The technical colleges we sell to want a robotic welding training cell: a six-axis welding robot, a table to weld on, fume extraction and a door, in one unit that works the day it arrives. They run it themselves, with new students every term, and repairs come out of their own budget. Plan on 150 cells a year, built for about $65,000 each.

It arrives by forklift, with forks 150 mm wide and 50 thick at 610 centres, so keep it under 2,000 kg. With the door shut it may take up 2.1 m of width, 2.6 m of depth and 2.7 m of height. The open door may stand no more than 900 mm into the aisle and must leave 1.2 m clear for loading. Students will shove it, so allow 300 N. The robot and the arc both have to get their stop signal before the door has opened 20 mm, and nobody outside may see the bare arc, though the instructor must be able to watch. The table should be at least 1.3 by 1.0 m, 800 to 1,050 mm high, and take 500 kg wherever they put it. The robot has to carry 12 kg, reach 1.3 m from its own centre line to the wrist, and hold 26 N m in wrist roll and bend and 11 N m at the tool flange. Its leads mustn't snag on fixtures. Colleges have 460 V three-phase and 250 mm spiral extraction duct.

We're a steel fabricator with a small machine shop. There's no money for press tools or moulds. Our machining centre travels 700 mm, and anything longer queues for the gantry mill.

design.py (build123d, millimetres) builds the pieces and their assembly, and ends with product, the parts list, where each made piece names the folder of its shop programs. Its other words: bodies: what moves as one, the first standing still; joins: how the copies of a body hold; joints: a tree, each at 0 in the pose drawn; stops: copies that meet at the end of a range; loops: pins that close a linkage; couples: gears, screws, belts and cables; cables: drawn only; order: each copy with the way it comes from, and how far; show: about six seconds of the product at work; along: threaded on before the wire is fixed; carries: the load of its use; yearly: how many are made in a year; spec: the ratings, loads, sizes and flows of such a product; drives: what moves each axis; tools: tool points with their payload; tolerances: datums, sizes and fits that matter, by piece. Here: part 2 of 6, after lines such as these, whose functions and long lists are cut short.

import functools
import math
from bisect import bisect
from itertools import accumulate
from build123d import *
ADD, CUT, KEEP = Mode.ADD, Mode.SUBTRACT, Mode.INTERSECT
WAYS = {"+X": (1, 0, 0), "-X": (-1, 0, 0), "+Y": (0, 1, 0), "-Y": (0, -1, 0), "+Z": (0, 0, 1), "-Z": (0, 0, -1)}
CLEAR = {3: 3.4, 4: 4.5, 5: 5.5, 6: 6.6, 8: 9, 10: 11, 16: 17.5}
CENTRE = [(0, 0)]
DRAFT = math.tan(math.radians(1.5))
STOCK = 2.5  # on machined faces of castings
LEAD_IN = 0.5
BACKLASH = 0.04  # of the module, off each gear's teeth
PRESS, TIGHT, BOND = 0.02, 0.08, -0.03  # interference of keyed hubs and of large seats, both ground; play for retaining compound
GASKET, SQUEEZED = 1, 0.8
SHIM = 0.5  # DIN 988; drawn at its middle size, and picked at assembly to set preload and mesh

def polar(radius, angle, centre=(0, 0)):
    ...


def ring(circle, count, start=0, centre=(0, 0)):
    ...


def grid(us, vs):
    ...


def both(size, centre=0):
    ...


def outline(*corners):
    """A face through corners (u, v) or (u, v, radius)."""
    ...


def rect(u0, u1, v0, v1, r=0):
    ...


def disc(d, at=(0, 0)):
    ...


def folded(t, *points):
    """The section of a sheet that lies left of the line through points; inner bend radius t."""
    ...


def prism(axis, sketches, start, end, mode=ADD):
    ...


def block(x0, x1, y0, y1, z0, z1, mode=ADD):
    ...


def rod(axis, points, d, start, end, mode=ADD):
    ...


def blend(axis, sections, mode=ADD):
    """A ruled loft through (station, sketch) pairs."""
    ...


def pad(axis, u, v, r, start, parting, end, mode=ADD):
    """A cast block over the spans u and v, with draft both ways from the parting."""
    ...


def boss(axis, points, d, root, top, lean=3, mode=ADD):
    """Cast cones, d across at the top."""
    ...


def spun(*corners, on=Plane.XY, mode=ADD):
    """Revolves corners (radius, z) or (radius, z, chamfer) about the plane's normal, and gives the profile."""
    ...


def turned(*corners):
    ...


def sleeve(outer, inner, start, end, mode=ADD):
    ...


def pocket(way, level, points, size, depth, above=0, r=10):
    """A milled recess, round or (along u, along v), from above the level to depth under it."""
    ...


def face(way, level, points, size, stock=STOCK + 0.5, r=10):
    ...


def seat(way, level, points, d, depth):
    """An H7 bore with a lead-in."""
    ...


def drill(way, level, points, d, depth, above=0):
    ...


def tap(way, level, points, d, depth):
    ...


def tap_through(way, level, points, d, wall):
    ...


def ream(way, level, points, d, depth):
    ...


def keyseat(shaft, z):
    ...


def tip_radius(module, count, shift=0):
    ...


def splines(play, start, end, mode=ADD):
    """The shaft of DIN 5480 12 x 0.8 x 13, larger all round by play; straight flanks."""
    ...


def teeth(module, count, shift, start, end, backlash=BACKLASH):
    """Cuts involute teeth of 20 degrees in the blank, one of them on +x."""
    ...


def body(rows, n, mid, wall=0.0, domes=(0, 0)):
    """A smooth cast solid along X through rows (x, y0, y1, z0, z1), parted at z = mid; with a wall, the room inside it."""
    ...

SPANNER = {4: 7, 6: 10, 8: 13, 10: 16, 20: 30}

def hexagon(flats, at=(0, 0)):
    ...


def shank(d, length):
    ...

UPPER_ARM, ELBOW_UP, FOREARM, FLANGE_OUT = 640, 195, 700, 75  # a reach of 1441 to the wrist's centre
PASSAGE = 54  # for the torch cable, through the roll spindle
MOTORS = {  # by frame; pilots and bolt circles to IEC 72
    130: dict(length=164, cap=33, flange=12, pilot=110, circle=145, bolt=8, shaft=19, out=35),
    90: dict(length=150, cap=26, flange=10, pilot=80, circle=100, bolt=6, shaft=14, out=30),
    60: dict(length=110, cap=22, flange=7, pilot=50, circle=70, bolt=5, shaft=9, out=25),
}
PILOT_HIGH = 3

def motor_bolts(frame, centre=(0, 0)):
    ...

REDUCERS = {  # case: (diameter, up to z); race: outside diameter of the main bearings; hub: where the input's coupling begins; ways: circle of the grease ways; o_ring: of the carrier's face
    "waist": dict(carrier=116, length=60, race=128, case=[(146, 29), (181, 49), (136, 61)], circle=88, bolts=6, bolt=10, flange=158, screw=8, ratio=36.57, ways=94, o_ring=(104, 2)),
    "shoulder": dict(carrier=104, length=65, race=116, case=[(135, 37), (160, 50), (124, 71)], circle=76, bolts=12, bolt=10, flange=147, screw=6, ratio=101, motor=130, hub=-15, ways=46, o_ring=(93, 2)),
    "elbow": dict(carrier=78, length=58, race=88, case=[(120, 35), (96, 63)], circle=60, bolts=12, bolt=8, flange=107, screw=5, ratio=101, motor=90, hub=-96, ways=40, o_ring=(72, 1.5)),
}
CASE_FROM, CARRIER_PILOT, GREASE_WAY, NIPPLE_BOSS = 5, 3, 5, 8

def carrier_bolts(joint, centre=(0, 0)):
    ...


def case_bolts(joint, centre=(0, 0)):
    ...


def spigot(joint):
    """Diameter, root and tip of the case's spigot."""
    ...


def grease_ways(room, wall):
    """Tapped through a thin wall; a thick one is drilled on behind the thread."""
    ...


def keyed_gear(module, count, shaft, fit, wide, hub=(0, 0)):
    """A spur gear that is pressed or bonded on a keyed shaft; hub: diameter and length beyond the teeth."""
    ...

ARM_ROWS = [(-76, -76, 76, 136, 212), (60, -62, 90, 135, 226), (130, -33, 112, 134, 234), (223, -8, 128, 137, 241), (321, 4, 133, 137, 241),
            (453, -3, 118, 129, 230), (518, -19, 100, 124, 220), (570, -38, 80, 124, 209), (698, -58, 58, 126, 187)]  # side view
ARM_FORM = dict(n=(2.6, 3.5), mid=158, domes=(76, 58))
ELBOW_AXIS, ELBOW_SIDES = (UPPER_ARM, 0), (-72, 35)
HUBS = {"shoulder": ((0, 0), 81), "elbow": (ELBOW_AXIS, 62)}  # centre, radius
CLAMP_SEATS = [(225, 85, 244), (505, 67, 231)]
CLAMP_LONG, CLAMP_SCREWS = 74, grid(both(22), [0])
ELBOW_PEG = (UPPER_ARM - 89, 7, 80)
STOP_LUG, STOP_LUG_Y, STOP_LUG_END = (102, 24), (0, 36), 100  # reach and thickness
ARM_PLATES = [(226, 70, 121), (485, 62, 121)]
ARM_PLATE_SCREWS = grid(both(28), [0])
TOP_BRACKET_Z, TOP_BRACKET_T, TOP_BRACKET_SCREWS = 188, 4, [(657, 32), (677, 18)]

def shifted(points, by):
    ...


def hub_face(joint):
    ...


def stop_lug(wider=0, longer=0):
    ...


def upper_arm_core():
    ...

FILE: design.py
def upper_arm_skin():
    mid = ARM_FORM["mid"]
    with BuildPart() as skin:
        add(body(ARM_ROWS, **ARM_FORM))
        for joint, (centre, r) in HUBS.items():
            low = hub_face(joint) - STOCK
            spun((0, low), (r - (mid - low) * DRAFT, low), (r, mid), (r - 2, mid + 5), (r - 8, mid + 10), (r - 24, mid + 15), (0, mid + 15), on=Plane((*centre, 0)))
        blend("Z", [(STOP_LUG_END, stop_lug()), (128, stop_lug(1)), (140, stop_lug(7))])
        pad("Z", both(12, ELBOW_PEG[0]), both(15, ELBOW_PEG[1]), 4, ELBOW_PEG[2] - STOCK, 135, 135)  # pad for a stop that narrows the elbow's range
        for x, y, z in CLAMP_SEATS:
            boss("Z", shifted(CLAMP_SCREWS, (x, y)), 22, z - 30, z)
        for x, y, z in ARM_PLATES:
            boss("Z", shifted(ARM_PLATE_SCREWS, (x, y)), 16, 142, z - STOCK)
        boss("Z", TOP_BRACKET_SCREWS, 14, mid + 4, TOP_BRACKET_Z)
    return skin.part


def make_upper_arm():
    with BuildPart() as part:
        add(upper_arm_skin())
        add(upper_arm_core(), mode=CUT)
        for joint, (centre, radius) in HUBS.items():
            d, root, tip = spigot(joint)
            face("-Z", hub_face(joint), [centre], 2 * radius + 3)
            seat("-Z", hub_face(joint), [centre], d, tip - root + 1)
            tap("-Z", hub_face(joint), case_bolts(joint, centre), REDUCERS[joint]["screw"], 17)
        for x, y, z in ARM_PLATES:
            face("-Z", z, shifted(ARM_PLATE_SCREWS, (x, y)), 24)
            tap("-Z", z, shifted(ARM_PLATE_SCREWS, (x, y)), 6, 16)
        for x, y, z in CLAMP_SEATS:
            tap_through("+Z", z, shifted(CLAMP_SCREWS, (x, y)), 6, 25)
        tap_through("+Z", TOP_BRACKET_Z, TOP_BRACKET_SCREWS, 5, 22)
        face("-Z", ELBOW_PEG[2], [ELBOW_PEG[:2]], 44)
        tap("-Z", ELBOW_PEG[2], [ELBOW_PEG[:2]], 8, 20)
    return part.part


# The clamps part along their ways, and squeeze every lead; two caps face to face are the turret's clamp
CLAMP_SPLIT, CLAMP_FOOT, CLAMP_INNER, CLAMP_OUTER, CLAMP_CAP = 76, 52, -52, 44, 16
WELD_LEAD = 18  # weld lead and work lead are 4/0 AWG welding cable
CLAMP_WAYS = {"signal": (-45, 5.8), "gas": (-35, 7.8), "harness": (-22, 12.7), "feed": (1, 7.8), "weld": (17, WELD_LEAD - 0.3), "wire": (34, 9.8)}  # place along the parting, bore
CLAMP_BOLTS = grid([-9], both(22))


def flared_way(at, d, length):
    r, half = d / 2, length / 2
    spun((0, -half), (r + 1, -half), (r, 2 - half), (r, half - 2), (r + 1, half), (0, half), on=Plane((*at, 0)), mode=CUT)


def clamp_ways():
    for at, d in CLAMP_WAYS.values():
        flared_way((CLAMP_SPLIT, at), d, CLAMP_LONG)
    rod("X", CLAMP_BOLTS, CLEAR[6], CLAMP_FOOT, CLAMP_SPLIT + CLAMP_CAP, CUT)


@functools.cache
def make_harness_clamp():
    with BuildPart() as part:
        prism("Z", outline((-16, 0), (CLAMP_FOOT, 0, 4), (CLAMP_FOOT, CLAMP_INNER, 4), (CLAMP_SPLIT, CLAMP_INNER), (CLAMP_SPLIT, CLAMP_OUTER), (-16, CLAMP_OUTER, 4)), *both(CLAMP_LONG / 2))
        prism("Y", rect(-11, CLAMP_SPLIT - 16, *both(CLAMP_LONG / 2 - 5), 5), 10, CLAMP_OUTER, CUT)
        rod("Y", [p[::-1] for p in CLAMP_SCREWS], CLEAR[6], 0, 10, CUT)
        clamp_ways()
    return part.part


@functools.cache
def make_clamp_cap():
    with BuildPart() as part:
        prism("Z", outline((CLAMP_SPLIT, CLAMP_INNER), (CLAMP_SPLIT + CLAMP_CAP, CLAMP_INNER, 6), (CLAMP_SPLIT + CLAMP_CAP, CLAMP_OUTER, 6), (CLAMP_SPLIT, CLAMP_OUTER)), *both(CLAMP_LONG / 2))
        clamp_ways()
    return part.part


@functools.cache
def make_arm_plate():
    with BuildPart() as part:
        prism("Z", rect(-40, 40, -22, 22, 5), 0, 4)
        rod("Z", ARM_PLATE_SCREWS, CLEAR[6], 0, 4, CUT)
        prism("Z", [rect(-10, 10, y - 2.5, y + 2.5, 2) for y in both(11)], 0, 4, CUT)
    return part.part


TOP_BRACKET_Y, TOP_BRACKET_END, TOP_BRACKET_STEP = 60, 778, (755, 124)


def top_bracket_section():
    return folded(TOP_BRACKET_T, (4, TOP_BRACKET_Z), (TOP_BRACKET_Y, TOP_BRACKET_Z), (TOP_BRACKET_Y, 80))


def make_top_bracket():
    z, (step, side) = TOP_BRACKET_Z, TOP_BRACKET_STEP
    with BuildPart() as part:
        prism("X", top_bracket_section(), 645, TOP_BRACKET_END)
        block(640, 704, 50, 70, 70, z + 10, CUT)
        block(step, 790, 50, 70, 70, side, CUT)
        rod("Z", TOP_BRACKET_SCREWS, CLEAR[5], z, z + TOP_BRACKET_T, CUT)
        rod("Y", [(766, 157)], 7, 55, 65, CUT)
    return part.part


def make_edge_trim():
    """Clips over the top bracket's end, where the trunks' loop brushes it."""
    y, z, end, (step, side), wall = TOP_BRACKET_Y, TOP_BRACKET_Z, TOP_BRACKET_END, TOP_BRACKET_STEP, 2
    with BuildPart() as part:
        prism("X", offset(top_bracket_section(), wall, mode=Mode.PRIVATE).face() & rect(4, y + 10, side - wall, z + 10), end - 6, end + wall)
        block(step, end, y - wall, y + TOP_BRACKET_T + wall, side - wall, side + 6)
        prism("X", top_bracket_section() & rect(0, y + 10, side, z + 10), step, end, CUT)
    return part.part


# ------------------------------------------------------------------------ elbow; z forward along the roll axis from over the elbow axis, y up

ELBOW_AT = (-ELBOW_UP, 0)  # y, z
ROLL_BACK, ROLL_FRONT, ROLL_COVER = 100, 235, 12
ROLL_RIM = 14  # wide and high, behind the cover's face; the screws' bosses are fed through it as they freeze
ROLL_OUTLINE = [(190, -6), (55, 89), (39, 112), (-41, 112), (-63, 87), (-100, 40), (-100, -40), (-72, -82), (35, -128), (97, -146), (149, -168), (191, -98)]
ROLL_COVER_OUTLINE = [*ROLL_OUTLINE[:8], (-24, -103), (60, -103), (76, -120), (177, -120), ROLL_OUTLINE[-1]]
ROLL_WAIST = [(156, -10), (56, 78), (30, 101), (-32, 101), (-60, 80), (-94, 36), (-94, -36), (-68, -76), (30, -112), (80, -122), (116, -128), (150, -82)]
ROLL_NOSE = [polar(85, a) for a in (15, 45, 75, 105, 135, 165, 195, 235, 270, 295, 320, 345)]
ROLL_GEARS = dict(module=1.25, wheel=132, pinion=15, shift=0.3)
FINE_MODULE, MOTOR_PINION, ROLL_WHEEL, SHAFT_GEAR = 0.8, 22, 126, 36
ROLL_SLANT = -30
LAYSHAFT_OUT = ROLL_GEARS["module"] * (ROLL_GEARS["wheel"] + ROLL_GEARS["pinion"]) / 2
LAYSHAFT = polar(LAYSHAFT_OUT, ROLL_SLANT)
ROLL_MOTOR = polar(FINE_MODULE * (ROLL_WHEEL + MOTOR_PINION) / 2, ROLL_SLANT, LAYSHAFT)
ROLL_BEARING, SMALL_BEARING, CROSS_BEARING = (80, 100, 10), (10, 22, 6), (12, 28, 8)
ROLL_BEARINGS_AT, LAYSHAFT_BEARINGS_AT = (160, 222), (94, 138)
ROLL_SEAL, TAIL_SEAL = (85, 105, 8), (60, 75, 8)
ROLL_COVER_SCREWS = [(33, 103), (-35, 103), (-92, 36), (-92, -36), (20, -96), (100, -112), (182, -96), (181, -10), (110, 39)]
COVER_DOWELS, DOWEL, DOWEL_LONG = [(0, 103), (140, -112)], 4, 12
RETAINER, RETAINER_SCREWS = 149, ring(132, 6, 0)
RING_GEAR_SCREWS = ring(70, 8, 22.5)
SPINDLE_SCREWS = ring(102, 8, 22.5)
FEEDER_PAD, FEEDER_SCREWS, FEEDER_FEET = 69 - ELBOW_UP, grid((-55, 18), (-22, 44)), grid((-62, 70), (-50, 66))
GUARD_SCREWS = grid((-228, -204), [69])
CLEAT_Y, CLEAT_Z, CLEAT_WIDE, CLEAT_T, CLEAT_TOP = -131, 154, 48, 3, -110
CLEAT_SCREWS = grid([CLEAT_Y], both(17, CLEAT_Z))
SADDLE_T, SADDLE_WAYS = 9, {"harness": CLEAT_Y + 11, "signal": CLEAT_Y - 7.5}
SADDLE_X = ELBOW_SIDES[0] - CLEAT_T - SADDLE_T  # its parting
ROLL_BLOCK, BLOCK_SIZE, BLOCK_SCREWS, PLUG_LONG = (97, 0), (56, 40, 22), grid(both(20), [0]), 12  # junction block
BLOCK_PLUGS = {  # the side of the block, the place on it, the lead's diameter
    "harness": ("-Y", (-8, -12), 13), "signal": ("-Y", (9, -15), 6), "elbow power": ("+X", (-8, -11), 8), "elbow encoder": ("+X", (8, -11), 6),
    "roll power": ("-Z", (7, -8), 6), "roll encoder": ("-Z", (7, 8), 5), "bend power": ("-X", (15, -16), 5), "bend encoder": ("-X", (5, -16), 5),
    "flange encoder": ("-X", (-5, -16), 5), "flange power": ("-X", (-15, -16), 5)}
ELBOW_FOOT, ELBOW_DRAIN = -257.3, (-51, 0)  # y; x, z
ROLL_PRELOAD, ROLL_SHRINK, NIP = 0.02, 0.04, 0.1  # the roll bearings: by which their spacer is longer, their seat tighter (N7, fitted warm), and the retainer's nose proud


def shrunk(corners, by, r=0):
    """The outline moved inward."""
    ways = [(Vector(b) - Vector(a)).normalized() for a, b in zip(corners, corners[1:] + corners[:1])]
    moves = [Vector(-a.Y - b.Y, a.X + b.X) * (by / (1 + a.dot(b))) for a, b in zip(ways[-1:] + ways, ways)]
    return outline(*[(u + m.X, v + m.Y, r) for (u, v), m in zip(corners, moves)])


def elbow_cores():
    with BuildPart() as gear_room:
        blend("Z", [(ROLL_BACK - 25, shrunk(ROLL_COVER_OUTLINE, 7.5)), (ROLL_BACK + ROLL_RIM, shrunk(ROLL_COVER_OUTLINE, 6.5))])
        blend("Z", [(ROLL_BACK - 25, shrunk(ROLL_OUTLINE, ROLL_RIM + 1)), (ROLL_BACK + ROLL_RIM, shrunk(ROLL_OUTLINE, ROLL_RIM))], KEEP)
        blend("Z", [(ROLL_BACK + ROLL_RIM, shrunk(ROLL_OUTLINE, 6.5)), (138, shrunk(ROLL_OUTLINE, 7)), (179, shrunk(ROLL_WAIST, 6)), (ROLL_FRONT - 16, shrunk(ROLL_NOSE, 2))])
        rod("Z", CENTRE, 114, 152, ROLL_FRONT, CUT)  # bearing tube
        rod("Z", [LAYSHAFT], 34, LAYSHAFT_BEARINGS_AT[1] - STOCK, ROLL_FRONT, CUT)
        boss("Z", ROLL_COVER_SCREWS + COVER_DOWELS, 17, ROLL_BACK - 25, ROLL_BACK, lean=-1.5, mode=CUT)
        rod("Z", ROLL_COVER_SCREWS + COVER_DOWELS, 17, ROLL_BACK, 122, CUT)
        boss("Z", CENTRE, 88, 140, ROLL_FRONT + 25, lean=1.5)
    with BuildPart() as barrel_room:
        pad("Z", (28, 70), both(41, -ELBOW_UP), 5, -42, ROLL_BACK, ROLL_BACK)
        add(elbow_skin(), mode=CUT)
        rod("X", [ELBOW_AT], 72, -52, 45)
        rod("X", [ELBOW_AT], 100, -46, 15)
    with BuildPart() as window:
        pad("Z", (-48, 22), (-247, -100), 6, 60, ROLL_BACK, 225)
        blend("Z", [(z, outline((-55, -222 - w), (29, -146 - w), (29, -146 + w), (-55, -222 + w))) for z, w in ((59, 4.7), (80, 4))], CUT)  # diagonal rib
        blend("Z", [(at, shrunk(corners, -1)) for at, corners in ((ROLL_BACK - STOCK, ROLL_OUTLINE), (140, ROLL_OUTLINE), (184, ROLL_WAIST), (ROLL_FRONT + STOCK, ROLL_NOSE))], CUT)
    return [gear_room.part, barrel_room.part, window.part]


@functools.cache
def elbow_skin():
    top, rear = FEEDER_PAD + 5, ROLL_BACK - STOCK
    with BuildPart() as skin:
        with BuildSketch(Plane.YZ.offset(-80)) as side:
            with BuildLine():
                barrel = ThreePointArc(polar(62, 181.5, ELBOW_AT), polar(62, 270, ELBOW_AT), polar(62, 320, ELBOW_AT))
                Polyline(barrel @ 1, (top - 3.5, -32), (top, ROLL_BACK), (-72, ROLL_BACK), (-76, 214), (-112, 206), (-258, 114), (-259.7, ROLL_BACK), barrel @ 0)
            make_face()
        extrude(side.sketch, 125, dir=(1, 0, 0))
        pad("Z", (-77, 40), (-300, 0), 0, -70, ROLL_BACK, 220, KEEP)
        blend("Z", [(rear, shrunk(ROLL_OUTLINE, 0.1, 6)), (ROLL_BACK, shrunk(ROLL_OUTLINE, 0, 6)), (140, shrunk(ROLL_OUTLINE, 1.2, 6)),
                    (184, shrunk(ROLL_WAIST, 0, 6)), (ROLL_FRONT + STOCK, shrunk(ROLL_NOSE, 0, 6))])
        pad("Z", (30, 134), (-170, -120), 4, ROLL_BACK, ROLL_BACK, 120)  # ledge over the elbow motor
        pad("Z", (76, 89), both(10), 2, 180, 180, ROLL_FRONT + STOCK)  # the roll's zero mark
    return skin.part


def make_elbow_housing():
    elbow, (left, right) = REDUCERS["elbow"], ELBOW_SIDES
    with BuildPart() as part:
        add(elbow_skin())
        add(elbow_cores(), mode=CUT)
        face("-Z", ROLL_BACK, [(45, 7)], (310, 221))
        face("-Z", ROLL_BACK, [(132, -108)], (148, 48))
        face("-Z", LAYSHAFT_BEARINGS_AT[1], [LAYSHAFT], 38)
        seat("-Z", LAYSHAFT_BEARINGS_AT[1], [LAYSHAFT], *SMALL_BEARING[1:])
        pocket("-Z", LAYSHAFT_BEARINGS_AT[1] + SMALL_BEARING[2], [LAYSHAFT], 18, 1.5)
        tap("-Z", ROLL_BACK, ROLL_COVER_SCREWS, 5, 14)
        ream("-Z", ROLL_BACK, COVER_DOWELS, DOWEL, 8)
        face("+Z", ROLL_FRONT, CENTRE, 180)
        pocket("+Z", ROLL_FRONT, CENTRE, 94, 86)
        seat("+Z", ROLL_FRONT, CENTRE, ROLL_BEARING[1] - ROLL_SHRINK, ROLL_FRONT - ROLL_BEARINGS_AT[0])
        tap("+Z", ROLL_FRONT, RETAINER_SCREWS, 5, 12)
        face("-X", left, [ELBOW_AT], 130, stock=5)
        face("-X", left, [(-133, CLEAT_Z)], (56, CLEAT_WIDE + 12), stock=6)
        seat("-X", left, [ELBOW_AT], elbow["carrier"] + 0.04, CARRIER_PILOT)
        pocket("-X", left + CARRIER_PILOT, [ELBOW_AT], elbow["ways"] + 5, 18)
        drill("-X", left + CARRIER_PILOT, carrier_bolts("elbow", ELBOW_AT), CLEAR[elbow["bolt"]], 18)
        tap("-X", left, CLEAT_SCREWS, 5, 18)
        face("+X", right, [(-ELBOW_UP - 10, 5)], (116, 150), stock=6)
        seat("+X", right, [ELBOW_AT], MOTORS[90]["pilot"], 22)
        pocket("+X", left + 26, [ELBOW_AT], 76, 9)
        tap("+X", right, motor_bolts(90, ELBOW_AT), 6, 16)
        tap("+X", right, GUARD_SCREWS, 5, 11)
        face("+Y", FEEDER_PAD, [(-18, 12)], (140, 136), stock=6)
        tap("+Y", FEEDER_PAD, FEEDER_SCREWS, 6, 15)
        grease_ways("elbow", 13)
        tap("-Y", ELBOW_FOOT, [ELBOW_DRAIN], 6, 11)
        drill("-Y", ELBOW_FOOT, [ELBOW_DRAIN], 4, 27)
    return part.part


def make_roll_cover():
    back = ROLL_BACK - ROLL_COVER
    with BuildPart() as part:
        prism("Z", shrunk(ROLL_COVER_OUTLINE, 0.5, 8), back, ROLL_BACK)
        pocket("-Z", back, CENTRE, TAIL_SEAL[0] + 2, ROLL_COVER + 0.5)
        seat("-Z", back, CENTRE, *TAIL_SEAL[1:])
        pocket("-Z", back, [ROLL_MOTOR], 24, ROLL_COVER + 0.5)
        seat("-Z", back, [ROLL_MOTOR], MOTORS[60]["pilot"], PILOT_HIGH + 0.5)
        tap_through("-Z", back, motor_bolts(60, ROLL_MOTOR), 5, ROLL_COVER)
        tap("-Z", back, shifted(BLOCK_SCREWS, ROLL_BLOCK), 4, 9)
        drill("-Z", back, ROLL_COVER_SCREWS, CLEAR[5], ROLL_COVER + 0.5)
        grease_ways("roll", ROLL_COVER)
        ream("+Z", ROLL_BACK, COVER_DOWELS, DOWEL + 0.03, 8)
        seat("+Z", ROLL_BACK, [LAYSHAFT], SMALL_BEARING[1], SMALL_BEARING[2] + SHIM)
        pocket("+Z", LAYSHAFT_BEARINGS_AT[0] - SHIM, [LAYSHAFT], 16, 1.5)
    return part.part


RING_GEAR_Z, RING_GEAR_WEB, RING_GEAR_WIDE, ROLL_GEAR_BORE = 117, 10, 12, TAIL_SEAL[0] + 0.04
SPLIT_WIDE, SPLIT_FLOAT, SPLIT_SHOULDER, ROLL_HUB = 7, 0.1, 10, 86
SPLIT_SCREWS, GEAR_WINDOWS, SETTING_HOLE = ring(132, 4, 22.5), ring(123, 4, 45), [polar(66, 67.5)]
SPLIT_SPRING, SPRING_FITTED, SPRING_CIRCLE, SPRING_ROOM = (10, 25), 20, 132, 3  # across and free; four of 22 N/mm hold 29 N m
ROLL_BACKLASH = 0.08  # both halves are cut thin, so that run-out after hardening only works the springs
SPLIT_TURN = math.degrees((ROLL_BACKLASH + BACKLASH) / ROLL_GEARS["wheel"])  # of each half, to its own flank of the pinion
SPINDLE_FLANGE, SPINDLE_END, FOREARM_BACK, FOREARM_END = 120, 265, 250, 530
SPINDLE_PILOT = SPINDLE_FLANGE - 0.06


def make_roll_spindle():  # both seal lands are hardened and plunge-ground
    r, tail, seat_, land, flange = PASSAGE / 2, TAIL_SEAL[0] / 2, ROLL_BEARING[0] / 2, ROLL_SEAL[0] / 2, SPINDLE_PILOT / 2
    back, web, stop = ROLL_BACK - ROLL_COVER - 2, RING_GEAR_Z + RING_GEAR_WEB, ROLL_BEARINGS_AT[1] + ROLL_BEARING[2]
    with BuildPart() as part:
        turned((r, back, LEAD_IN), (tail, back, 1), (tail, web), (seat_, web, LEAD_IN), (seat_, stop), (land, stop, LEAD_IN), (land, SPINDLE_END - 10),
               (flange, SPINDLE_END - 10), (flange, SPINDLE_END, LEAD_IN), (seat_ - 5, SPINDLE_END, 1), (seat_ - 5, web + 18), (r, web + 18, 2))
        tap("-Z", web, RING_GEAR_SCREWS, 4, 13)
        drill("+Z", SPINDLE_END, SPINDLE_SCREWS, CLEAR[6], 11)
    return part.part


def spring_pockets(way, level, hand):
    """Half of each spring's room. It is longer at one end, by hand, so that the spring bears on one gear with each of its ends."""
    d, long = SPLIT_SPRING[0], SPRING_FITTED + SPRING_ROOM
    for angles, size in (((0, 180), (d + 4, long)), ((90, 270), (long, d + 4))):
        pocket(way, level, [polar(hand * SPRING_ROOM / 2, a + 90, polar(SPRING_CIRCLE / 2, a)) for a in angles], size, d / 2 + 0.1, r=2)


def make_roll_gear():  # its hub closes the span of the bearings' inner rings
    g, pilot, hub = ROLL_GEARS, ROLL_GEAR_BORE / 2, ROLL_BEARING[0] / 2 + 0.2
    tip, end, sunk = tip_radius(g["module"], g["wheel"], -g["shift"]), ROLL_BEARINGS_AT[0] - RING_GEAR_Z, SPLIT_SHOULDER - SPLIT_WIDE - SPLIT_FLOAT
    with BuildPart() as part:
        turned((pilot, 0, LEAD_IN), (tip, 0), (tip, RING_GEAR_WIDE), (ROLL_HUB / 2, RING_GEAR_WIDE), (ROLL_HUB / 2, end, LEAD_IN), (hub, end, LEAD_IN), (hub, RING_GEAR_WEB), (pilot, RING_GEAR_WEB, LEAD_IN))
        drill("-Z", 0, RING_GEAR_SCREWS, CLEAR[4], RING_GEAR_WEB + 0.5)
        pocket("-Z", 0, GEAR_WINDOWS, 30, RING_GEAR_WIDE + 0.5)
        ream("-Z", 0, SETTING_HOLE, 4, RING_GEAR_WIDE + 2)
        tap_through("-Z", 0, SPLIT_SCREWS, 5, RING_GEAR_WIDE - sunk)
        pocket("+Z", RING_GEAR_WIDE, SPLIT_SCREWS, 7, sunk)
        spring_pockets("+Z", RING_GEAR_WIDE, -1)
        teeth(g["module"], g["wheel"], -g["shift"], 0, RING_GEAR_WIDE, ROLL_BACKLASH)
    return part.part


def make_split_gear():
    """Floats on the roll gear's hub under four shoulder screws, and the springs turn it onto the pinion's other flank.
    A pin through the setting hole holds the teeth in line until the layshaft is in, and is then drawn."""
    g, bore = ROLL_GEARS, ROLL_HUB / 2 + 0.02
    tip = tip_radius(g["module"], g["wheel"], -g["shift"])
    with BuildPart() as part:
        turned((bore, 0, LEAD_IN), (tip, 0), (tip, SPLIT_WIDE), (bore, SPLIT_WIDE, LEAD_IN))
        drill("-Z", 0, SPLIT_SCREWS, 7, SPLIT_WIDE + 0.5)
        drill("-Z", 0, GEAR_WINDOWS, 24, SPLIT_WIDE + 0.5)
        ream("-Z", 0, SETTING_HOLE, 4, SPLIT_WIDE + 2)
        spring_pockets("-Z", 0, 1)
        teeth(g["module"], g["wheel"], -g["shift"], 0, SPLIT_WIDE, ROLL_BACKLASH)
    return part.part


@functools.cache
def make_split_screw():
    """ISO 7379, on its shoulder at z = 0."""
    top = SPLIT_SHOULDER + 4.5
    with BuildPart() as part:
        spun(*shank(5, 9.5), (3, 0), (3, SPLIT_SHOULDER), (5, SPLIT_SHOULDER), (5, top, 0.5), (0, top))
        prism("Z", hexagon(3), top - 2.5, top, CUT)
    return part.part


def spacer(bearing, length):
    """Stands between the outer rings of a pair."""
    outer = bearing[1] / 2 - 0.1
    inner = round(bearing[1] / 2 - 0.16 * (bearing[1] - bearing[0]))
    with BuildPart() as part:
        turned((inner, 0), (outer, 0, 0.3), (outer, length, 0.3), (inner, length))
    return part.part


def inner_spacer(bearing, length):
    """Carries the clamp force between the inner rings; it is lapped with the outer spacer to give the preload."""
    inner, outer = bearing[0] / 2 + 0.05, bearing[0] / 2 + 2.5
    with BuildPart() as part:
        turned((inner, 0, 0.3), (outer, 0), (outer, length), (inner, length, 0.3))
    return part.part


ROLL_SPACER = ROLL_BEARINGS_AT[1] - ROLL_BEARINGS_AT[0] - ROLL_BEARING[2] + ROLL_PRELOAD


def make_roll_spacer():
    """Ground to the measured span of the inner rings plus the preload; the bearings stand back to back."""
    return spacer(ROLL_BEARING, ROLL_SPACER)


RETAINER_THICK = 12


def make_roll_retainer():
    """Its nose squeezes the outer rings before its flange lands."""
    nose, r, seal = ROLL_BEARINGS_AT[1] + ROLL_BEARING[2] - ROLL_FRONT, (ROLL_BEARING[1] - ROLL_SHRINK) / 2 - 0.03, ROLL_SEAL[1] / 2
    floor = RETAINER_THICK - ROLL_SEAL[2]
    with BuildPart() as part:
        turned((47, nose), (r, nose, LEAD_IN), (r, NIP), (RETAINER / 2, NIP), (RETAINER / 2, RETAINER_THICK, LEAD_IN), (seal, RETAINER_THICK, LEAD_IN), (seal, floor), (47, floor))
        drill("+Z", RETAINER_THICK, RETAINER_SCREWS, CLEAR[5], RETAINER_THICK + 1)
        pocket("+Z", RETAINER_THICK, RETAINER_SCREWS, 10, 6)
    return part.part


WHEEL_Z, WHEEL_WIDE, WHEEL_SEAT, WHEEL_KEY_Z = 102, 10, 12, 106.5
LAYSHAFT_NOSE = SMALL_BEARING[0] - 0.02  # the front bearing can't pass the roll gear and is in its blind seat first, so this journal slides in, with retaining compound


def make_layshaft():
    g, (back, front), journal = ROLL_GEARS, LAYSHAFT_BEARINGS_AT, SMALL_BEARING[0] / 2
    tip, wide, stop, cut = tip_radius(g["module"], g["pinion"], g["shift"]), SMALL_BEARING[2], WHEEL_Z + WHEEL_WIDE, (RING_GEAR_Z - 1, RING_GEAR_Z + RING_GEAR_WIDE + SPLIT_WIDE + 0.5)
    with BuildPart() as part:
        turned((0, back), (journal, back, LEAD_IN), (journal, back + wide), (WHEEL_SEAT / 2, back + wide, 0.3), (WHEEL_SEAT / 2, stop), (7.5, stop), (7.5, cut[0]), (tip, cut[0]),
               (tip, cut[1]), (6.5, cut[1]), (6.5, front), (LAYSHAFT_NOSE / 2, front), (LAYSHAFT_NOSE / 2, front + wide, LEAD_IN), (0, front + wide))
        keyseat(WHEEL_SEAT, WHEEL_KEY_Z)
        teeth(g["module"], g["pinion"], g["shift"], *cut)
    return part.part


def make_roll_wheel():
    return keyed_gear(FINE_MODULE, ROLL_WHEEL, WHEEL_SEAT, PRESS, WHEEL_WIDE)


@functools.cache
def make_motor_pinion():
    return keyed_gear(FINE_MODULE, MOTOR_PINION, MOTORS[60]["shaft"], BOND, WHEEL_WIDE)


GUARD_T, FEEDER_T, INSULATOR_T, INSULATOR_SUNK = 4, 4, 16, 10


def make_motor_guard():
    right = ELBOW_SIDES[1]
    with BuildPart() as part:
        prism("Y", folded(GUARD_T, (right, 79), (right, 52), (191, 52)), -246, -172)
        drill("-X", right, GUARD_SCREWS, CLEAR[5], GUARD_T + 1)
        rod("Z", [*grid((112, 138), (-197, -223)), (99, -229), (150, -229)], 5, 50, 60, CUT)
    return part.part


def make_feeder_bracket():
    top, low = FEEDER_PAD + FEEDER_T, -ELBOW_UP - 105
    with BuildPart() as part:
        prism("X", folded(FEEDER_T, (low, -84), (top, -84), (top, 78)), -72, 190)
        block(84, 200, top - 8, top + 8, -60, 90, CUT)
        block(-80, -20, low - 5, top - 24, -90, -70, CUT)
        prism("Z", rect(-25, 195, low - 5, low + 20) - rect(-20, 190, low, low + 60, 12), -90, -70, CUT)
        prism("Z", [rect(152, 168, low - 10, low + 26, 7.9), disc(14, (20, low + 26)), disc(16, (48, low + 26))], -90, -70, CUT)  # a cable slot and two cable holes
        rod("Y", FEEDER_SCREWS, CLEAR[6], FEEDER_PAD, top, CUT)
    return part.part


def make_feeder_insulator():
    """Its sunk screws go into the elbow, the drive's only into itself, so no metal bridges it; y rearward."""
    screws, feet = ([(x, -z) for x, z in points] for points in (FEEDER_SCREWS, FEEDER_FEET))
    with BuildPart() as part:
        prism("Z", rect(-72, 82, -78, 72, 6), 0, INSULATOR_T)
        pocket("+Z", INSULATOR_T, screws, 14, INSULATOR_SUNK)
        drill("+Z", INSULATOR_T, screws, CLEAR[6], INSULATOR_T + 0.5)
        tap_through("+Z", INSULATOR_T, feet, 6, INSULATOR_T)
    return part.part


FEEDER_FOOT = FEEDER_PAD + FEEDER_T + INSULATOR_T
WIRE_DRIVE_PORTS = [(0, 0), (30, -45), (-25, -45), (-25, -80)]  # wire, weld lead, gas, control


def make_wire_drive():
    """Four-roll drive with its motor and gas valve; the outlet lies on the roll axis."""
    with BuildPart() as part:
        prism("Y", rect(-72, 82, -72, 78, 6), FEEDER_FOOT, FEEDER_FOOT + 4)
        prism("X", outline((FEEDER_FOOT + 4, -150, 8), (FEEDER_FOOT + 4, 40), (40, 40, 8), (72, 8, 12), (72, -150, 12)), -52, 60)
        rod("X", [(-55, -60)], 76, 60, 62)
        rod("Z", CENTRE, 34, 40, 56)  # torch connector
        rod("Z", WIRE_DRIVE_PORTS, WELD_LEAD, -165, -150)
        rod("Y", FEEDER_FEET, CLEAR[6], FEEDER_FOOT, FEEDER_FOOT + 4, CUT)
    return part.part


def make_torch_conduit():
    """Pushed on the torch connector, it keeps the wrist motors' leads off the torch cable all through the roll spindle."""
    with BuildPart() as part:
        spun((16.95, 44), (18.5, 44), (18.5, 58), (14, 62), (14, 296), (12.5, 296), (12.5, 60), (16.95, 56))
    return part.part


def make_harness_cleat():
    left = ELBOW_SIDES[0]
    with BuildPart() as part:
        prism("Z", folded(CLEAT_T, (left - 27, -168), (left, -148), (left, CLEAT_TOP)), *both(CLEAT_WIDE / 2, CLEAT_Z))
        rod("X", CLEAT_SCREWS, CLEAR[5], left - CLEAT_T, left, CUT)
    return part.part


@functools.cache
def make_cleat_saddle():
    """Two of them, face to face, squeeze both trunks on the cleat, so the loop's pull ends here."""
    with BuildPart() as part:
        prism("X", rect(CLEAT_Y - 13.5, CLEAT_TOP, *both(CLEAT_WIDE / 2), 3), 0, SADDLE_T)
        for way, y in SADDLE_WAYS.items():
            flared_way((0, y), CLAMP_WAYS[way][1], CLEAT_WIDE)
        rod("X", shifted(CLEAT_SCREWS, (0, -CLEAT_Z)), CLEAR[5], 0, SADDLE_T, CUT)
    return part.part


def block_plug(name, out=0):
    """The point that far out from the junction block's side, on a plug's axis."""
    way, (u, v), _ = BLOCK_PLUGS[name]
    k = "XYZ".index(way[1])
    return (*(u, v)[:k], WAYS[way][k] * (BLOCK_SIZE[k] / (1 if k == 2 else 2) + out), *(u, v)[k:])


def make_junction_block():
    """Closed distribution block, under z = 0, with a keyed and locked plug for each lead."""
    w, d, h = BLOCK_SIZE
    with BuildPart() as part:
        prism("Z", rect(*both(w / 2), *both(d / 2), 2), -h, 0)
        for name, (way, _, lead_) in BLOCK_PLUGS.items():
            r, at = lead_ / 2, Plane(block_plug(name), z_dir=WAYS[way])
            spun((0, -2), (r + 2, -2), (r + 2, PLUG_LONG - 4), (r + 0.8, PLUG_LONG), (0, PLUG_LONG), on=at)
        rod("Z", BLOCK_SCREWS, CLEAR[4], -h, 0, CUT)
        rod("Z", BLOCK_SCREWS, 8, -h, -5, CUT)
    return part.part


def make_drain_plug():
    with BuildPart() as part:
        prism("Z", hexagon(13), 0, 8)
        spun(*shank(6, 8), (5, 0), (5, 13, 2), (0, 13))
    return part.part


# ------------------------------------------------------------------------ forearm, in the elbow's coordinates

FOREARM_ROWS = [(268, 63, 88, 62), (335, 60, 120, 69), (FOREARM_END + STOCK + 2, 51, 120, 69)]  # z, radius on the right, reach to the left, half height
FOREARM_WALL = 4.5
WRIST_MOTORS = grid([-76], both(31.15))  # bend above, flange below
WRIST_MOTORS.reverse()
PLATE_SCREWS = grid((-112, -36), both(58))
PLATE_DOWELS = [(-113, 20), (-37, -44)]
HATCH_X, HATCH_Z, HATCH_SIZE, HATCH_WINDOW = -116, 428, (92, 160), (50, 100)
HATCH_SCREWS = grid(both(38), (HATCH_Z - 68, HATCH_Z, HATCH_Z + 68))
MOUTH = (52, 96)  # the torch cable swings in it as the wrist bends


def forearm_section(radius, left, half, wall=0):
    r, x, h = radius - wall, left - 2.3 * wall, half - wall
    upper = [(r - 0.8, 0.42 * r, 14), (0.42 * r, r, 14), (-34, h, 14), (1.8 - x, h, 12 - wall)]
    return outline((r, 0), *upper, (-x, 0), *[(u, -v, corner) for u, v, corner in upper[::-1]])


def forearm_core():
    rows = [(288, 61, 96, 64), FOREARM_ROWS[1], (FOREARM_END - 16, 52, 120, 69)]
    with BuildPart() as core:
        blend("Z", [(z, forearm_section(*sizes, FOREARM_WALL)) for z, *sizes in rows])
        boss("Z", CENTRE, PASSAGE - 2, FOREARM_BACK - 35, 290, lean=0.01)
        x, y = (size / 2 for size in MOUTH)
        prism("Z", outline((x, 0), (x - 1.5, y, 23), (1.5 - x, y, 23), (-x, 0), (1.5 - x, -y, 23), (x - 1.5, -y, 23)), FOREARM_END - 18, FOREARM_END + 35)
        prism("X", rect(*both(HATCH_WINDOW[0] / 2), *both(HATCH_WINDOW[1] / 2, HATCH_Z), 12), -145, -100)
        prism("Z", outline((-145, 0), (-144, 30), (100, 100), (100, -100), (-144, -30)) + rect(-125, 100, -100, 100), 200, 600, KEEP)
        prism("X", outline((0, FOREARM_BACK - 33), (100, FOREARM_BACK - 30), (100, FOREARM_END + 30), (0, FOREARM_END + 33), (-100, FOREARM_END + 30), (-100, FOREARM_BACK - 30)), -150, 100, KEEP)
    return [core.part]


def forearm_skin():
    back, front = FOREARM_BACK - STOCK, FOREARM_END + STOCK + 2
    with BuildPart() as skin:
        blend("Z", [(z, forearm_section(*sizes)) for z, *sizes in FOREARM_ROWS])
        spun((0, back - 2), (78, back - 2), (78, 269), (69, 274), (58, 292), (0, 292))
        prism("X", outline((0, back - 2), (80, back), (80, front - 2), (0, front), (-80, front - 2), (-80, back)), -130, 90, KEEP)
    return skin.part


def make_forearm():
    with BuildPart() as part:
        add(forearm_skin())
        add(forearm_core(), mode=CUT)
        face("-Z", FOREARM_BACK, CENTRE, 160, stock=5)
        seat("-Z", FOREARM_BACK, CENTRE, SPINDLE_FLANGE, SPINDLE_END - FOREARM_BACK)
        tap("-Z", SPINDLE_END, SPINDLE_SCREWS, 6, 16)
        face("+Z", FOREARM_END, [(-34, 0)], (186, 150), stock=5)
        pocket("+Z", FOREARM_END, [(WRIST_MOTORS[0][0], 0)], (63, 125), 18, r=6)
        tap("+Z", FOREARM_END, PLATE_SCREWS, 5, 13)
        ream("+Z", FOREARM_END, PLATE_DOWELS, DOWEL, 8)
        face("-X", HATCH_X, [(0, HATCH_Z)], (HATCH_SIZE[0] + 2, HATCH_SIZE[1] + 2), stock=5, r=13)
        tap_through("-X", HATCH_X, HATCH_SCREWS, 4, 7)
    return part.part


def make_forearm_gasket():
    with BuildPart() as part:
        prism("Z", rect(*both(HATCH_SIZE[0] / 2), *both(HATCH_SIZE[1] / 2), 12) - rect(*both(HATCH_WINDOW[0] / 2 + 2), *both(HATCH_WINDOW[1] / 2 + 2), 14), 0, GASKET)
        rod("Z", shifted(HATCH_SCREWS, (0, -HATCH_Z)), CLEAR[4], 0, GASKET, CUT)
    return part.part


def make_forearm_cover():
    (w, h), screws = HATCH_SIZE, shifted(HATCH_SCREWS, (0, -HATCH_Z))
    with BuildPart() as part:
        blend("Z", [(z, rect(*both(w / 2 - s), *both(h / 2 - s), 12)) for z, s in ((0, 0), (3.5, 0), (6.5, 14))])
        rod("Z", screws, CLEAR[4], 0, 7, CUT)
        rod("Z", screws, 8.5, 2.5, 7, CUT)
    return part.part


# ------------------------------------------------------------------------ wrist; origin at its centre, z forward, y up

PLATE_BACK, PLATE_THICK = FOREARM_END - FOREARM, 12
SUPPORT_BACK = PLATE_BACK + PLATE_THICK
SHAFT_X = -95
SHAFT_Y = WRIST_MOTORS[0][1] - math.sqrt((FINE_MODULE * (MOTOR_PINION + SHAFT_GEAR) / 2) ** 2 - (SHAFT_X - WRIST_MOTORS[0][0]) ** 2)
WRIST_SHAFTS = [(SHAFT_X, SHAFT_Y), (SHAFT_X, -SHAFT_Y)]
PINION_BEARING = (10, 26, 16)  # two 7000 in tandem; each shaft has two such pairs, back to back
SHAFT_BEARINGS_AT, WRIST_GEAR_Z, SHAFT_KEY_Z, SHAFT_GEAR_SEAT, SHAFT_NUT = (-134, -78), -155, -149, 9, 4
SHIMS = {"Layshaft shim": (16, 22), "Pinion shim": (10, 16), "Cross shim": (12, 18), "Lip shim": (25, 35)}  # bore, outside
CROSS_SPLINE = (89, 104)
SUPPORT_SCREWS = [(-108, 40), (-108, -40), (-61, 0)]
SUPPORT_DOWELS = [(-72, 0), (-90, 46)]
GEAR_POCKET, THRUST_T, THRUST_SCREWS = (35, 71), 8, grid(both(10, SHAFT_X), [0])
SUPPORT_ROWS = [(SUPPORT_BACK - 8, -52, 52, 50, 119), (-136, -52, 52, 51, 119), (-102, -40, 40, 62, 114), (-62, -41, 41, 61, 112), (-18, -49, 49, 62, 105)]  # z, y, -x
HEAD_RADIUS, HEAD_SIDES, BEND_FLOOR, BODY_SIDE = 56, (-107, -55), -66, -52
BEND_BEARING, BEND_SEAL = (35, 95, 15), (58, 72, 8)  # crossed rollers, with bolt holes in both rings
BEND_OUTER_SCREWS, BEND_INNER_SCREWS = ring(83, 8, 22.5), ring(45, 8, 22.5)
BEND_DOWELS, BEND_DOWEL_Z = ring(45, 2, 90), (45, 85)  # they carry the torque from the hypoid ring into the wrist body
DOWEL_SLOT = 0.4  # each way; in ring and bearing the second dowel stands in a radial slot, whose flanks take the torque
HEAD_COVER_SCREWS = ring(104, 6, 0)
BEND_HYPOID, FLANGE_HYPOID, FLANGE_BEVEL = 30, 10, 2.4
BEVEL_TEETH = (34.5, 40.5)  # from the flange's axis
BEND_SEAL_Z = 57.5
FLANGE_BEARING, FLANGE_SEAL, BODY_SEAL = (60, 90, 13), (70, 85, 8), (55, 68, 8)
BODY_BACK, BODY_FLOOR, BODY_FRONT, CAP_THICK, BEVEL_SEAT = 7, 13, 55, 11, 58  # the body is open behind, so the torch cable bends ahead of the bend axis
BODY_CHEEK, BODY_CHEEK_END, GEAR_ROOM = -29, -31, 84
TORCH_WAY, GUIDE_SEAT, FLANGE_BACK = 50, 62, 29
CAP_NOSE = 2  # the cap's nose centres it, and squeezes the bearing before the cap lands
BODY_FACE = BODY_FRONT + CAP_NOSE
CAP_SCREWS, TOOL_SCREWS, TOOL_DOWEL = ring(97, 6, 30), ring(60, 8, 22.5), [(0, 30)]
CROSS_BEARINGS_AT = (48, 77)
OUTWARD = Plane((0, 0, 0), x_dir=(0, 0, 1), z_dir=(-1, 0, 0))  # z toward the arm's left

def make_motor_plate():
    with BuildPart() as part:
        prism("Z", rect(-119, -29, -68, 68, 10), PLATE_BACK, SUPPORT_BACK)
        pocket("-Z", PLATE_BACK, WRIST_MOTORS, 22, PLATE_THICK + 0.5)
        seat("-Z", PLATE_BACK, WRIST_MOTORS, MOTORS[60]["pilot"], PILOT_HIGH + 0.5)
        tap_through("-Z", PLATE_BACK, [p for m in WRIST_MOTORS for p in motor_bolts(60, m)], 5, PLATE_THICK)
        drill("-Z", PLATE_BACK, SUPPORT_SCREWS, CLEAR[6], PLATE_THICK + 0.5)
        pocket("-Z", PLATE_BACK, SUPPORT_SCREWS, 11, 6.5)
        drill("-Z", PLATE_BACK, PLATE_SCREWS, CLEAR[5], PLATE_THICK + 0.5)
        ream("-Z", PLATE_BACK, SUPPORT_DOWELS + PLATE_DOWELS, DOWEL + 0.03, PLATE_THICK + 2)
        pocket("+Z", SUPPORT_BACK, WRIST_SHAFTS, 17, SHAFT_NUT)  # room for the shafts' nuts
    return part.part


def wrist_support_core():
    with BuildPart() as core:
        spun((0, 35), (27.5, 35), (28.5, 68.5), (45, 68.5), (45.6, -SHAFT_X), (44.6, 130), (0, 130), on=OUTWARD)
    return [core.part]


def wrist_support_skin():
    mid, inner, outer = -SHAFT_X, -HEAD_SIDES[1] - STOCK, -HEAD_SIDES[0] + STOCK
    with BuildPart() as skin:
        add(OUTWARD * body(SUPPORT_ROWS, n=(6, 4), mid=mid))
        prism("Y", outline((-mid, SUPPORT_BACK - 4.5), (-130, SUPPORT_BACK - 3.5), (-130, 0), (-40, 0), (-40, SUPPORT_BACK - 3)), -60, 60, KEEP)
        spun((0, inner), (HEAD_RADIUS - 1, inner), (HEAD_RADIUS, mid), (HEAD_RADIUS - 0.4, outer), (0, outer), on=OUTWARD)
    return skin.part


def make_wrist_support():
    (outer, inner), floor = HEAD_SIDES, SHAFT_BEARINGS_AT[0] + 0.1  # the rear bearings stand proud of the floor
    with BuildPart() as part:
        add(wrist_support_skin())
        add(wrist_support_core(), mode=CUT)
        face("-X", outer, CENTRE, 2 * HEAD_RADIUS + 3, stock=6)
        seat("-X", outer, CENTRE, BEND_BEARING[1], BEND_FLOOR - outer)
        pocket("-X", BEND_FLOOR, CENTRE, BEND_SEAL[0] + 4, inner - BEND_FLOOR + 4)
        seat("-X", BEND_FLOOR, CENTRE, BEND_SEAL[1], -BEND_FLOOR - BEND_SEAL_Z)
        tap_through("-X", BEND_FLOOR, BEND_OUTER_SCREWS, 4, inner - BEND_FLOOR)
        tap("-X", outer, HEAD_COVER_SCREWS, 3, 9)
        grease_ways("bend", 11)
        face("+X", inner, CENTRE, 2 * HEAD_RADIUS + 3)
        face("-Z", SUPPORT_BACK, [(-85, 0)], (84, 120), stock=5)
        pocket("-Z", SUPPORT_BACK, [(SHAFT_X, 0)], GEAR_POCKET, floor - SUPPORT_BACK, r=17)
        pocket("-Z", SUPPORT_BACK, WRIST_MOTORS, 22, 15)
        drill("-Z", floor, WRIST_SHAFTS, 18, 96)
        seat("-Z", floor, WRIST_SHAFTS, PINION_BEARING[1], SHAFT_BEARINGS_AT[1] + PINION_BEARING[2] - floor)
        tap("-Z", floor, THRUST_SCREWS, 5, 15)
        tap("-Z", SUPPORT_BACK, SUPPORT_SCREWS, 6, 16)
        ream("-Z", SUPPORT_BACK, SUPPORT_DOWELS, DOWEL, 8)
    return part.part


def make_thrust_plate():
    """Clamps the outer rings of both pinions' bearings."""
    with BuildPart() as part:
        prism("Z", rect(*both(GEAR_POCKET[0] / 2 - 0.5, SHAFT_X), *both(GEAR_POCKET[1] / 2 - 0.5), 16.5), 0, THRUST_T)
        rod("Z", WRIST_SHAFTS, 20, 0, THRUST_T, CUT)
        drill("+Z", THRUST_T, THRUST_SCREWS, CLEAR[5], THRUST_T + 1)
    return part.part


def make_wrist_gasket():
    with BuildPart() as part:
        prism("Z", disc(2 * HEAD_RADIUS - 1) - disc(BEND_BEARING[1]), 0, GASKET)
        rod("Z", ring(104, 6, 30), CLEAR[3], 0, GASKET, CUT)
    return part.part


def make_wrist_cover():
    """Closes the hypoid gears' grease room; of metal, so that it presses its gasket between the screws too."""
    r, rim, screws = HEAD_RADIUS - 0.5, 3, [p[::-1] for p in HEAD_COVER_SCREWS]
    with BuildPart() as part:
        turned((0, 0), (r, 0), (r, rim), (r - 3, 7), (r - 12, 10), (15, 11), (0, 11))
        pocket("-Z", 0, CENTRE, 90, 7)  # room for the flange's hypoid ring and its screw
        face("+Z", rim, screws, 7.5, stock=6)
        drill("+Z", rim, screws, CLEAR[3], rim + 1)
    return part.part


@functools.cache
def make_shaft_gear():
    return keyed_gear(FINE_MODULE, SHAFT_GEAR, SHAFT_GEAR_SEAT, BOND, WHEEL_WIDE, (18, SHAFT_BEARINGS_AT[0] - WRIST_GEAR_Z - WHEEL_WIDE))


@functools.cache
def make_shaft_spacer():
    return spacer(PINION_BEARING, SHAFT_BEARINGS_AT[1] - SHAFT_BEARINGS_AT[0] - PINION_BEARING[2])


@functools.cache
def make_shaft_sleeve():
    return inner_spacer(PINION_BEARING, SHAFT_BEARINGS_AT[1] - SHAFT_BEARINGS_AT[0] - PINION_BEARING[2])


@functools.cache
def make_shaft_nut():
    """Clamps gear, inner rings, sleeve and shim against the pinion's shoulder."""
    with BuildPart() as part:
        prism("Z", hexagon(SPANNER[8]) - disc(8), 0, SHAFT_NUT)
    return part.part


PINION_TAIL = WRIST_GEAR_Z - SHAFT_NUT - 1.5


def hypoid_pinion(start, end):
    """A lapped pinion on its own shaft, with teeth from start to end."""
    stop, journal, seat_ = SHAFT_BEARINGS_AT[1] + PINION_BEARING[2] + SHIM, SHAFT_BEARINGS_AT[0] + 1, WRIST_GEAR_Z + 1.5
    with BuildPart() as part:
        spun((0, PINION_TAIL), (4, PINION_TAIL, 0.5), (4, seat_), (SHAFT_GEAR_SEAT / 2, seat_, 0.3), (SHAFT_GEAR_SEAT / 2, journal), (5, journal, 0.3), (5, stop), (7, stop), (7, stop + 6), (5, stop + 8),
             (5, start - 2), (6, start), (5.3, end), (0, end))
        keyseat(SHAFT_GEAR_SEAT, SHAFT_KEY_Z)
    return part.part


def make_bend_pinion():
    return hypoid_pinion(-42, -31)


def make_flange_pinion():
    return hypoid_pinion(-26, -14)


BEND_RING_Z, BEND_SCREW_Z = BEND_BEARING[2] - BEND_FLOOR + SHIM, 84


def make_ring_shim():
    """Sets the bend ring's height, and so its backlash: cut 0.25 to 0.75 thick in steps of 0.05, and picked from the depth measured between
    pinion bore and bearing, less the mounting distance marked on the ring. The lip shim is picked after it."""
    with BuildPart() as part:
        sleeve(56, BEND_BEARING[0] + 0.4, 0, SHIM)
        rod("Z", BEND_INNER_SCREWS + BEND_DOWELS, CLEAR[4], 0, SHIM, CUT)
    return part.part


def bend_dowel_ways(start, end):
    with BuildSketch() as ways:
        with Locations(BEND_DOWELS[0]):
            Circle((DOWEL + 0.02) / 2)
        with Locations(BEND_DOWELS[1]):
            SlotCenterToCenter(2 * DOWEL_SLOT, DOWEL + 0.02, rotation=90)
    prism("Z", list(ways.faces()), start, end, CUT)


def make_bend_ring():  # its lip holds the cross shaft's bearings in
    lip = CROSS_BEARINGS_AT[1] + CROSS_BEARING[2] + SHIM
    with BuildPart() as part:
        spun((17.52, BEND_RING_Z), (28, BEND_RING_Z), (28, BEND_RING_Z + 0.5), (46, BEND_RING_Z + 0.5), (46, 88.2), (35, 88.9), (34, 87.5), (11.5, 87.5), (11.5, lip), (17.52, lip))
        rod("Z", BEND_INNER_SCREWS, CLEAR[4], 70, 90, CUT)
        rod("Z", BEND_INNER_SCREWS, 7.6, BEND_SCREW_Z, 90, CUT)
        bend_dowel_ways(70, 90)
    return part.part


def make_flange_ring():  # piloted, splined and bonded on the cross shaft
    hub, bore, (start, end) = CROSS_BEARINGS_AT[1] + CROSS_BEARING[2] + SHIM, (CROSS_BEARING[0] - BOND) / 2, CROSS_SPLINE
    with BuildPart() as part:
        spun((bore, hub), (7.4, hub), (7.4, hub + 1), (10, hub + 3), (10, 103), (21, 103), (22, 101), (31.5, 101.8), (31.5, 108), (2.75, 108), (2.75, start + 0.5), (bore, start + 0.5))
        splines(-BOND / 2, start, end + 0.5, CUT)
    return part.part


def make_bend_outer_ring():
    with BuildPart() as part:
        sleeve(BEND_BEARING[1], 60.06, 0, BEND_BEARING[2])
        rod("Z", BEND_OUTER_SCREWS, CLEAR[4], 0, BEND_BEARING[2], CUT)
        rod("Z", BEND_OUTER_SCREWS, 8, 10.5, BEND_BEARING[2], CUT)
    return part.part


def make_bend_inner_ring():
    with BuildPart() as part:
        sleeve(60, BEND_BEARING[0], 0, BEND_BEARING[2])
        rod("Z", BEND_INNER_SCREWS, CLEAR[4], 0, BEND_BEARING[2], CUT)
        bend_dowel_ways(0, BEND_BEARING[2])
    return part.part


def make_trunnion():  # the seal's land is hardened and plunge-ground
    pilot, land, bore, (near, far) = BEND_BEARING[0] / 2 - 0.01, BEND_SEAL[0] / 2, CROSS_BEARING[1] / 2, CROSS_BEARINGS_AT
    end = far + CROSS_BEARING[2] - 0.3
    with BuildPart() as part:
        turned((11.5, near - 2), (pilot, near - 2, LEAD_IN), (pilot, -BODY_SIDE), (land, -BODY_SIDE), (land, -BEND_FLOOR, 1), (pilot, -BEND_FLOOR),
               (pilot, end, LEAD_IN), (bore, end, LEAD_IN), (bore, near), (11.5, near))
        drill("-Z", -BODY_SIDE, BEND_INNER_SCREWS, CLEAR[4], 15)
        ream("-Z", -BODY_SIDE, BEND_DOWELS, DOWEL + 0.03, 16)
    return part.part


def make_cross_spacer():
    return spacer(CROSS_BEARING, CROSS_BEARINGS_AT[1] - CROSS_BEARINGS_AT[0] - CROSS_BEARING[2])


def make_cross_sleeve():
    return inner_spacer(CROSS_BEARING, CROSS_BEARINGS_AT[1] - CROSS_BEARINGS_AT[0] - CROSS_BEARING[2])


def make_bevel_pinion():  # on the cross shaft
    (toe, heel), r, stop = BEVEL_TEETH, CROSS_BEARING[0] / 2, CROSS_BEARINGS_AT[0] - SHIM
    small, large = (at / FLANGE_BEVEL - 0.1 for at in BEVEL_TEETH)
    with BuildPart() as part:
        spun((0, toe), (small, toe), (large, heel), (large, 43), (7.3, 43), (7.3, stop), (r, stop), (r, CROSS_SPLINE[0], 0.3), (0, CROSS_SPLINE[0]))
        splines(0, *CROSS_SPLINE)
        rod("Z", CENTRE, 5, 90, CROSS_SPLINE[1], CUT)
    return part.part


def make_bevel_ring():  # it carries the seal that runs on the cable guide
    (toe, heel), seal, floor, stop = BEVEL_TEETH, BODY_SEAL[1] / 2, FLANGE_BACK - 1, BODY_FRONT - FLANGE_BEARING[2]
    with BuildPart() as part:
        spun((seal, toe / FLANGE_BEVEL + LEAD_IN), (toe, toe / FLANGE_BEVEL), (heel, heel / FLANGE_BEVEL), (heel, 36), (34, 40), (34, stop), (BEVEL_SEAT / 2, stop, LEAD_IN), (BEVEL_SEAT / 2, floor), (seal, floor))
    return part.part


def make_cable_guide():
    """Stands still in the wrist body. The torch cable, in its wear sleeve, bends over the flared mouth; the seal's land is hardened and plunge-ground."""
    r, seat_, land, end = TORCH_WAY / 2, (GUIDE_SEAT + TIGHT) / 2, BODY_SEAL[0] / 2, FLANGE_BACK - 0.5
    flare = [polar(8, angle, (r + 8, BODY_BACK + 7.25)) for angle in (180, 202, 224)]
    with BuildPart() as part:
        turned((r + 4.5, BODY_BACK), (seat_, BODY_BACK, LEAD_IN), (seat_, BODY_FLOOR), (seat_ + 2, BODY_FLOOR), (seat_ + 2, BODY_FLOOR + 2), (land, BODY_FLOOR + 2), (land, end, 0.8), (r, end, LEAD_IN), *flare)
    return part.part


def body_section(inset):
    r = 54.5 - inset
    return (disc(2 * r) + rect(BODY_SIDE - 3.5 + inset, 0, -r + 0.5, r - 0.5, 7)).face()


def wrist_body_core():
    floor = BODY_FLOOR + STOCK
    with BuildPart() as core:
        spun((0, BODY_BACK - 22), (19, BODY_BACK - 22), (20, floor), (38.8, floor), (39, 20), (37.5, BODY_FRONT + 25), (0, BODY_FRONT + 25))
    return [core.part]


def wrist_body_skin():
    lean = (BODY_BACK - BODY_CHEEK_END) * DRAFT
    with BuildPart() as skin:
        prism("X", outline((-46, BODY_BACK), (-22, BODY_CHEEK_END, 20), (22, BODY_CHEEK_END, 20), (46, BODY_BACK)), BODY_SIDE - 5, BODY_CHEEK)  # cheek for the trunnion
        prism("Y", outline((BODY_SIDE - 3.1, BODY_BACK), (BODY_SIDE - 3.1 + lean, BODY_CHEEK_END), (BODY_CHEEK - lean, BODY_CHEEK_END), (BODY_CHEEK, BODY_BACK)), -60, 60, KEEP)
        blend("Z", [(BODY_BACK, body_section(0.4)), (20, body_section(0)), (BODY_FACE + STOCK, body_section(1))])
    return skin.part


def make_wrist_body():
    with BuildPart() as part:
        add(wrist_body_skin())
        add(wrist_body_core(), mode=CUT)
        face("+Z", BODY_FACE, CENTRE, (124, 120))
        pocket("+Z", BODY_FACE, CENTRE, GEAR_ROOM, BODY_FACE - BODY_FLOOR)
        seat("+Z", BODY_FACE, CENTRE, FLANGE_BEARING[1], FLANGE_BEARING[2] + CAP_NOSE)
        seat("+Z", BODY_FLOOR, CENTRE, GUIDE_SEAT, BODY_FLOOR - BODY_BACK + 1)
        tap("+Z", BODY_FACE, CAP_SCREWS, 3, 10)
        face("-X", BODY_SIDE, [(0, 13)], (124, 106), stock=4)
        seat("-X", BODY_SIDE, CENTRE, BEND_BEARING[0], -BODY_SIDE - BEVEL_TEETH[0] + 0.5)
        tap("-X", BODY_SIDE, [p for p in BEND_INNER_SCREWS if p[1] < 15], 4, 11)
        tap_through("-X", BODY_SIDE, [p for p in BEND_INNER_SCREWS if p[1] > 15], 4, 11.5)
        ream("-X", BODY_SIDE, [p[::-1] for p in BEND_DOWELS], DOWEL - PRESS, 9)  # tight, as nothing else keeps the dowels out of the gears
        grease_ways("flange", 13)
    return part.part
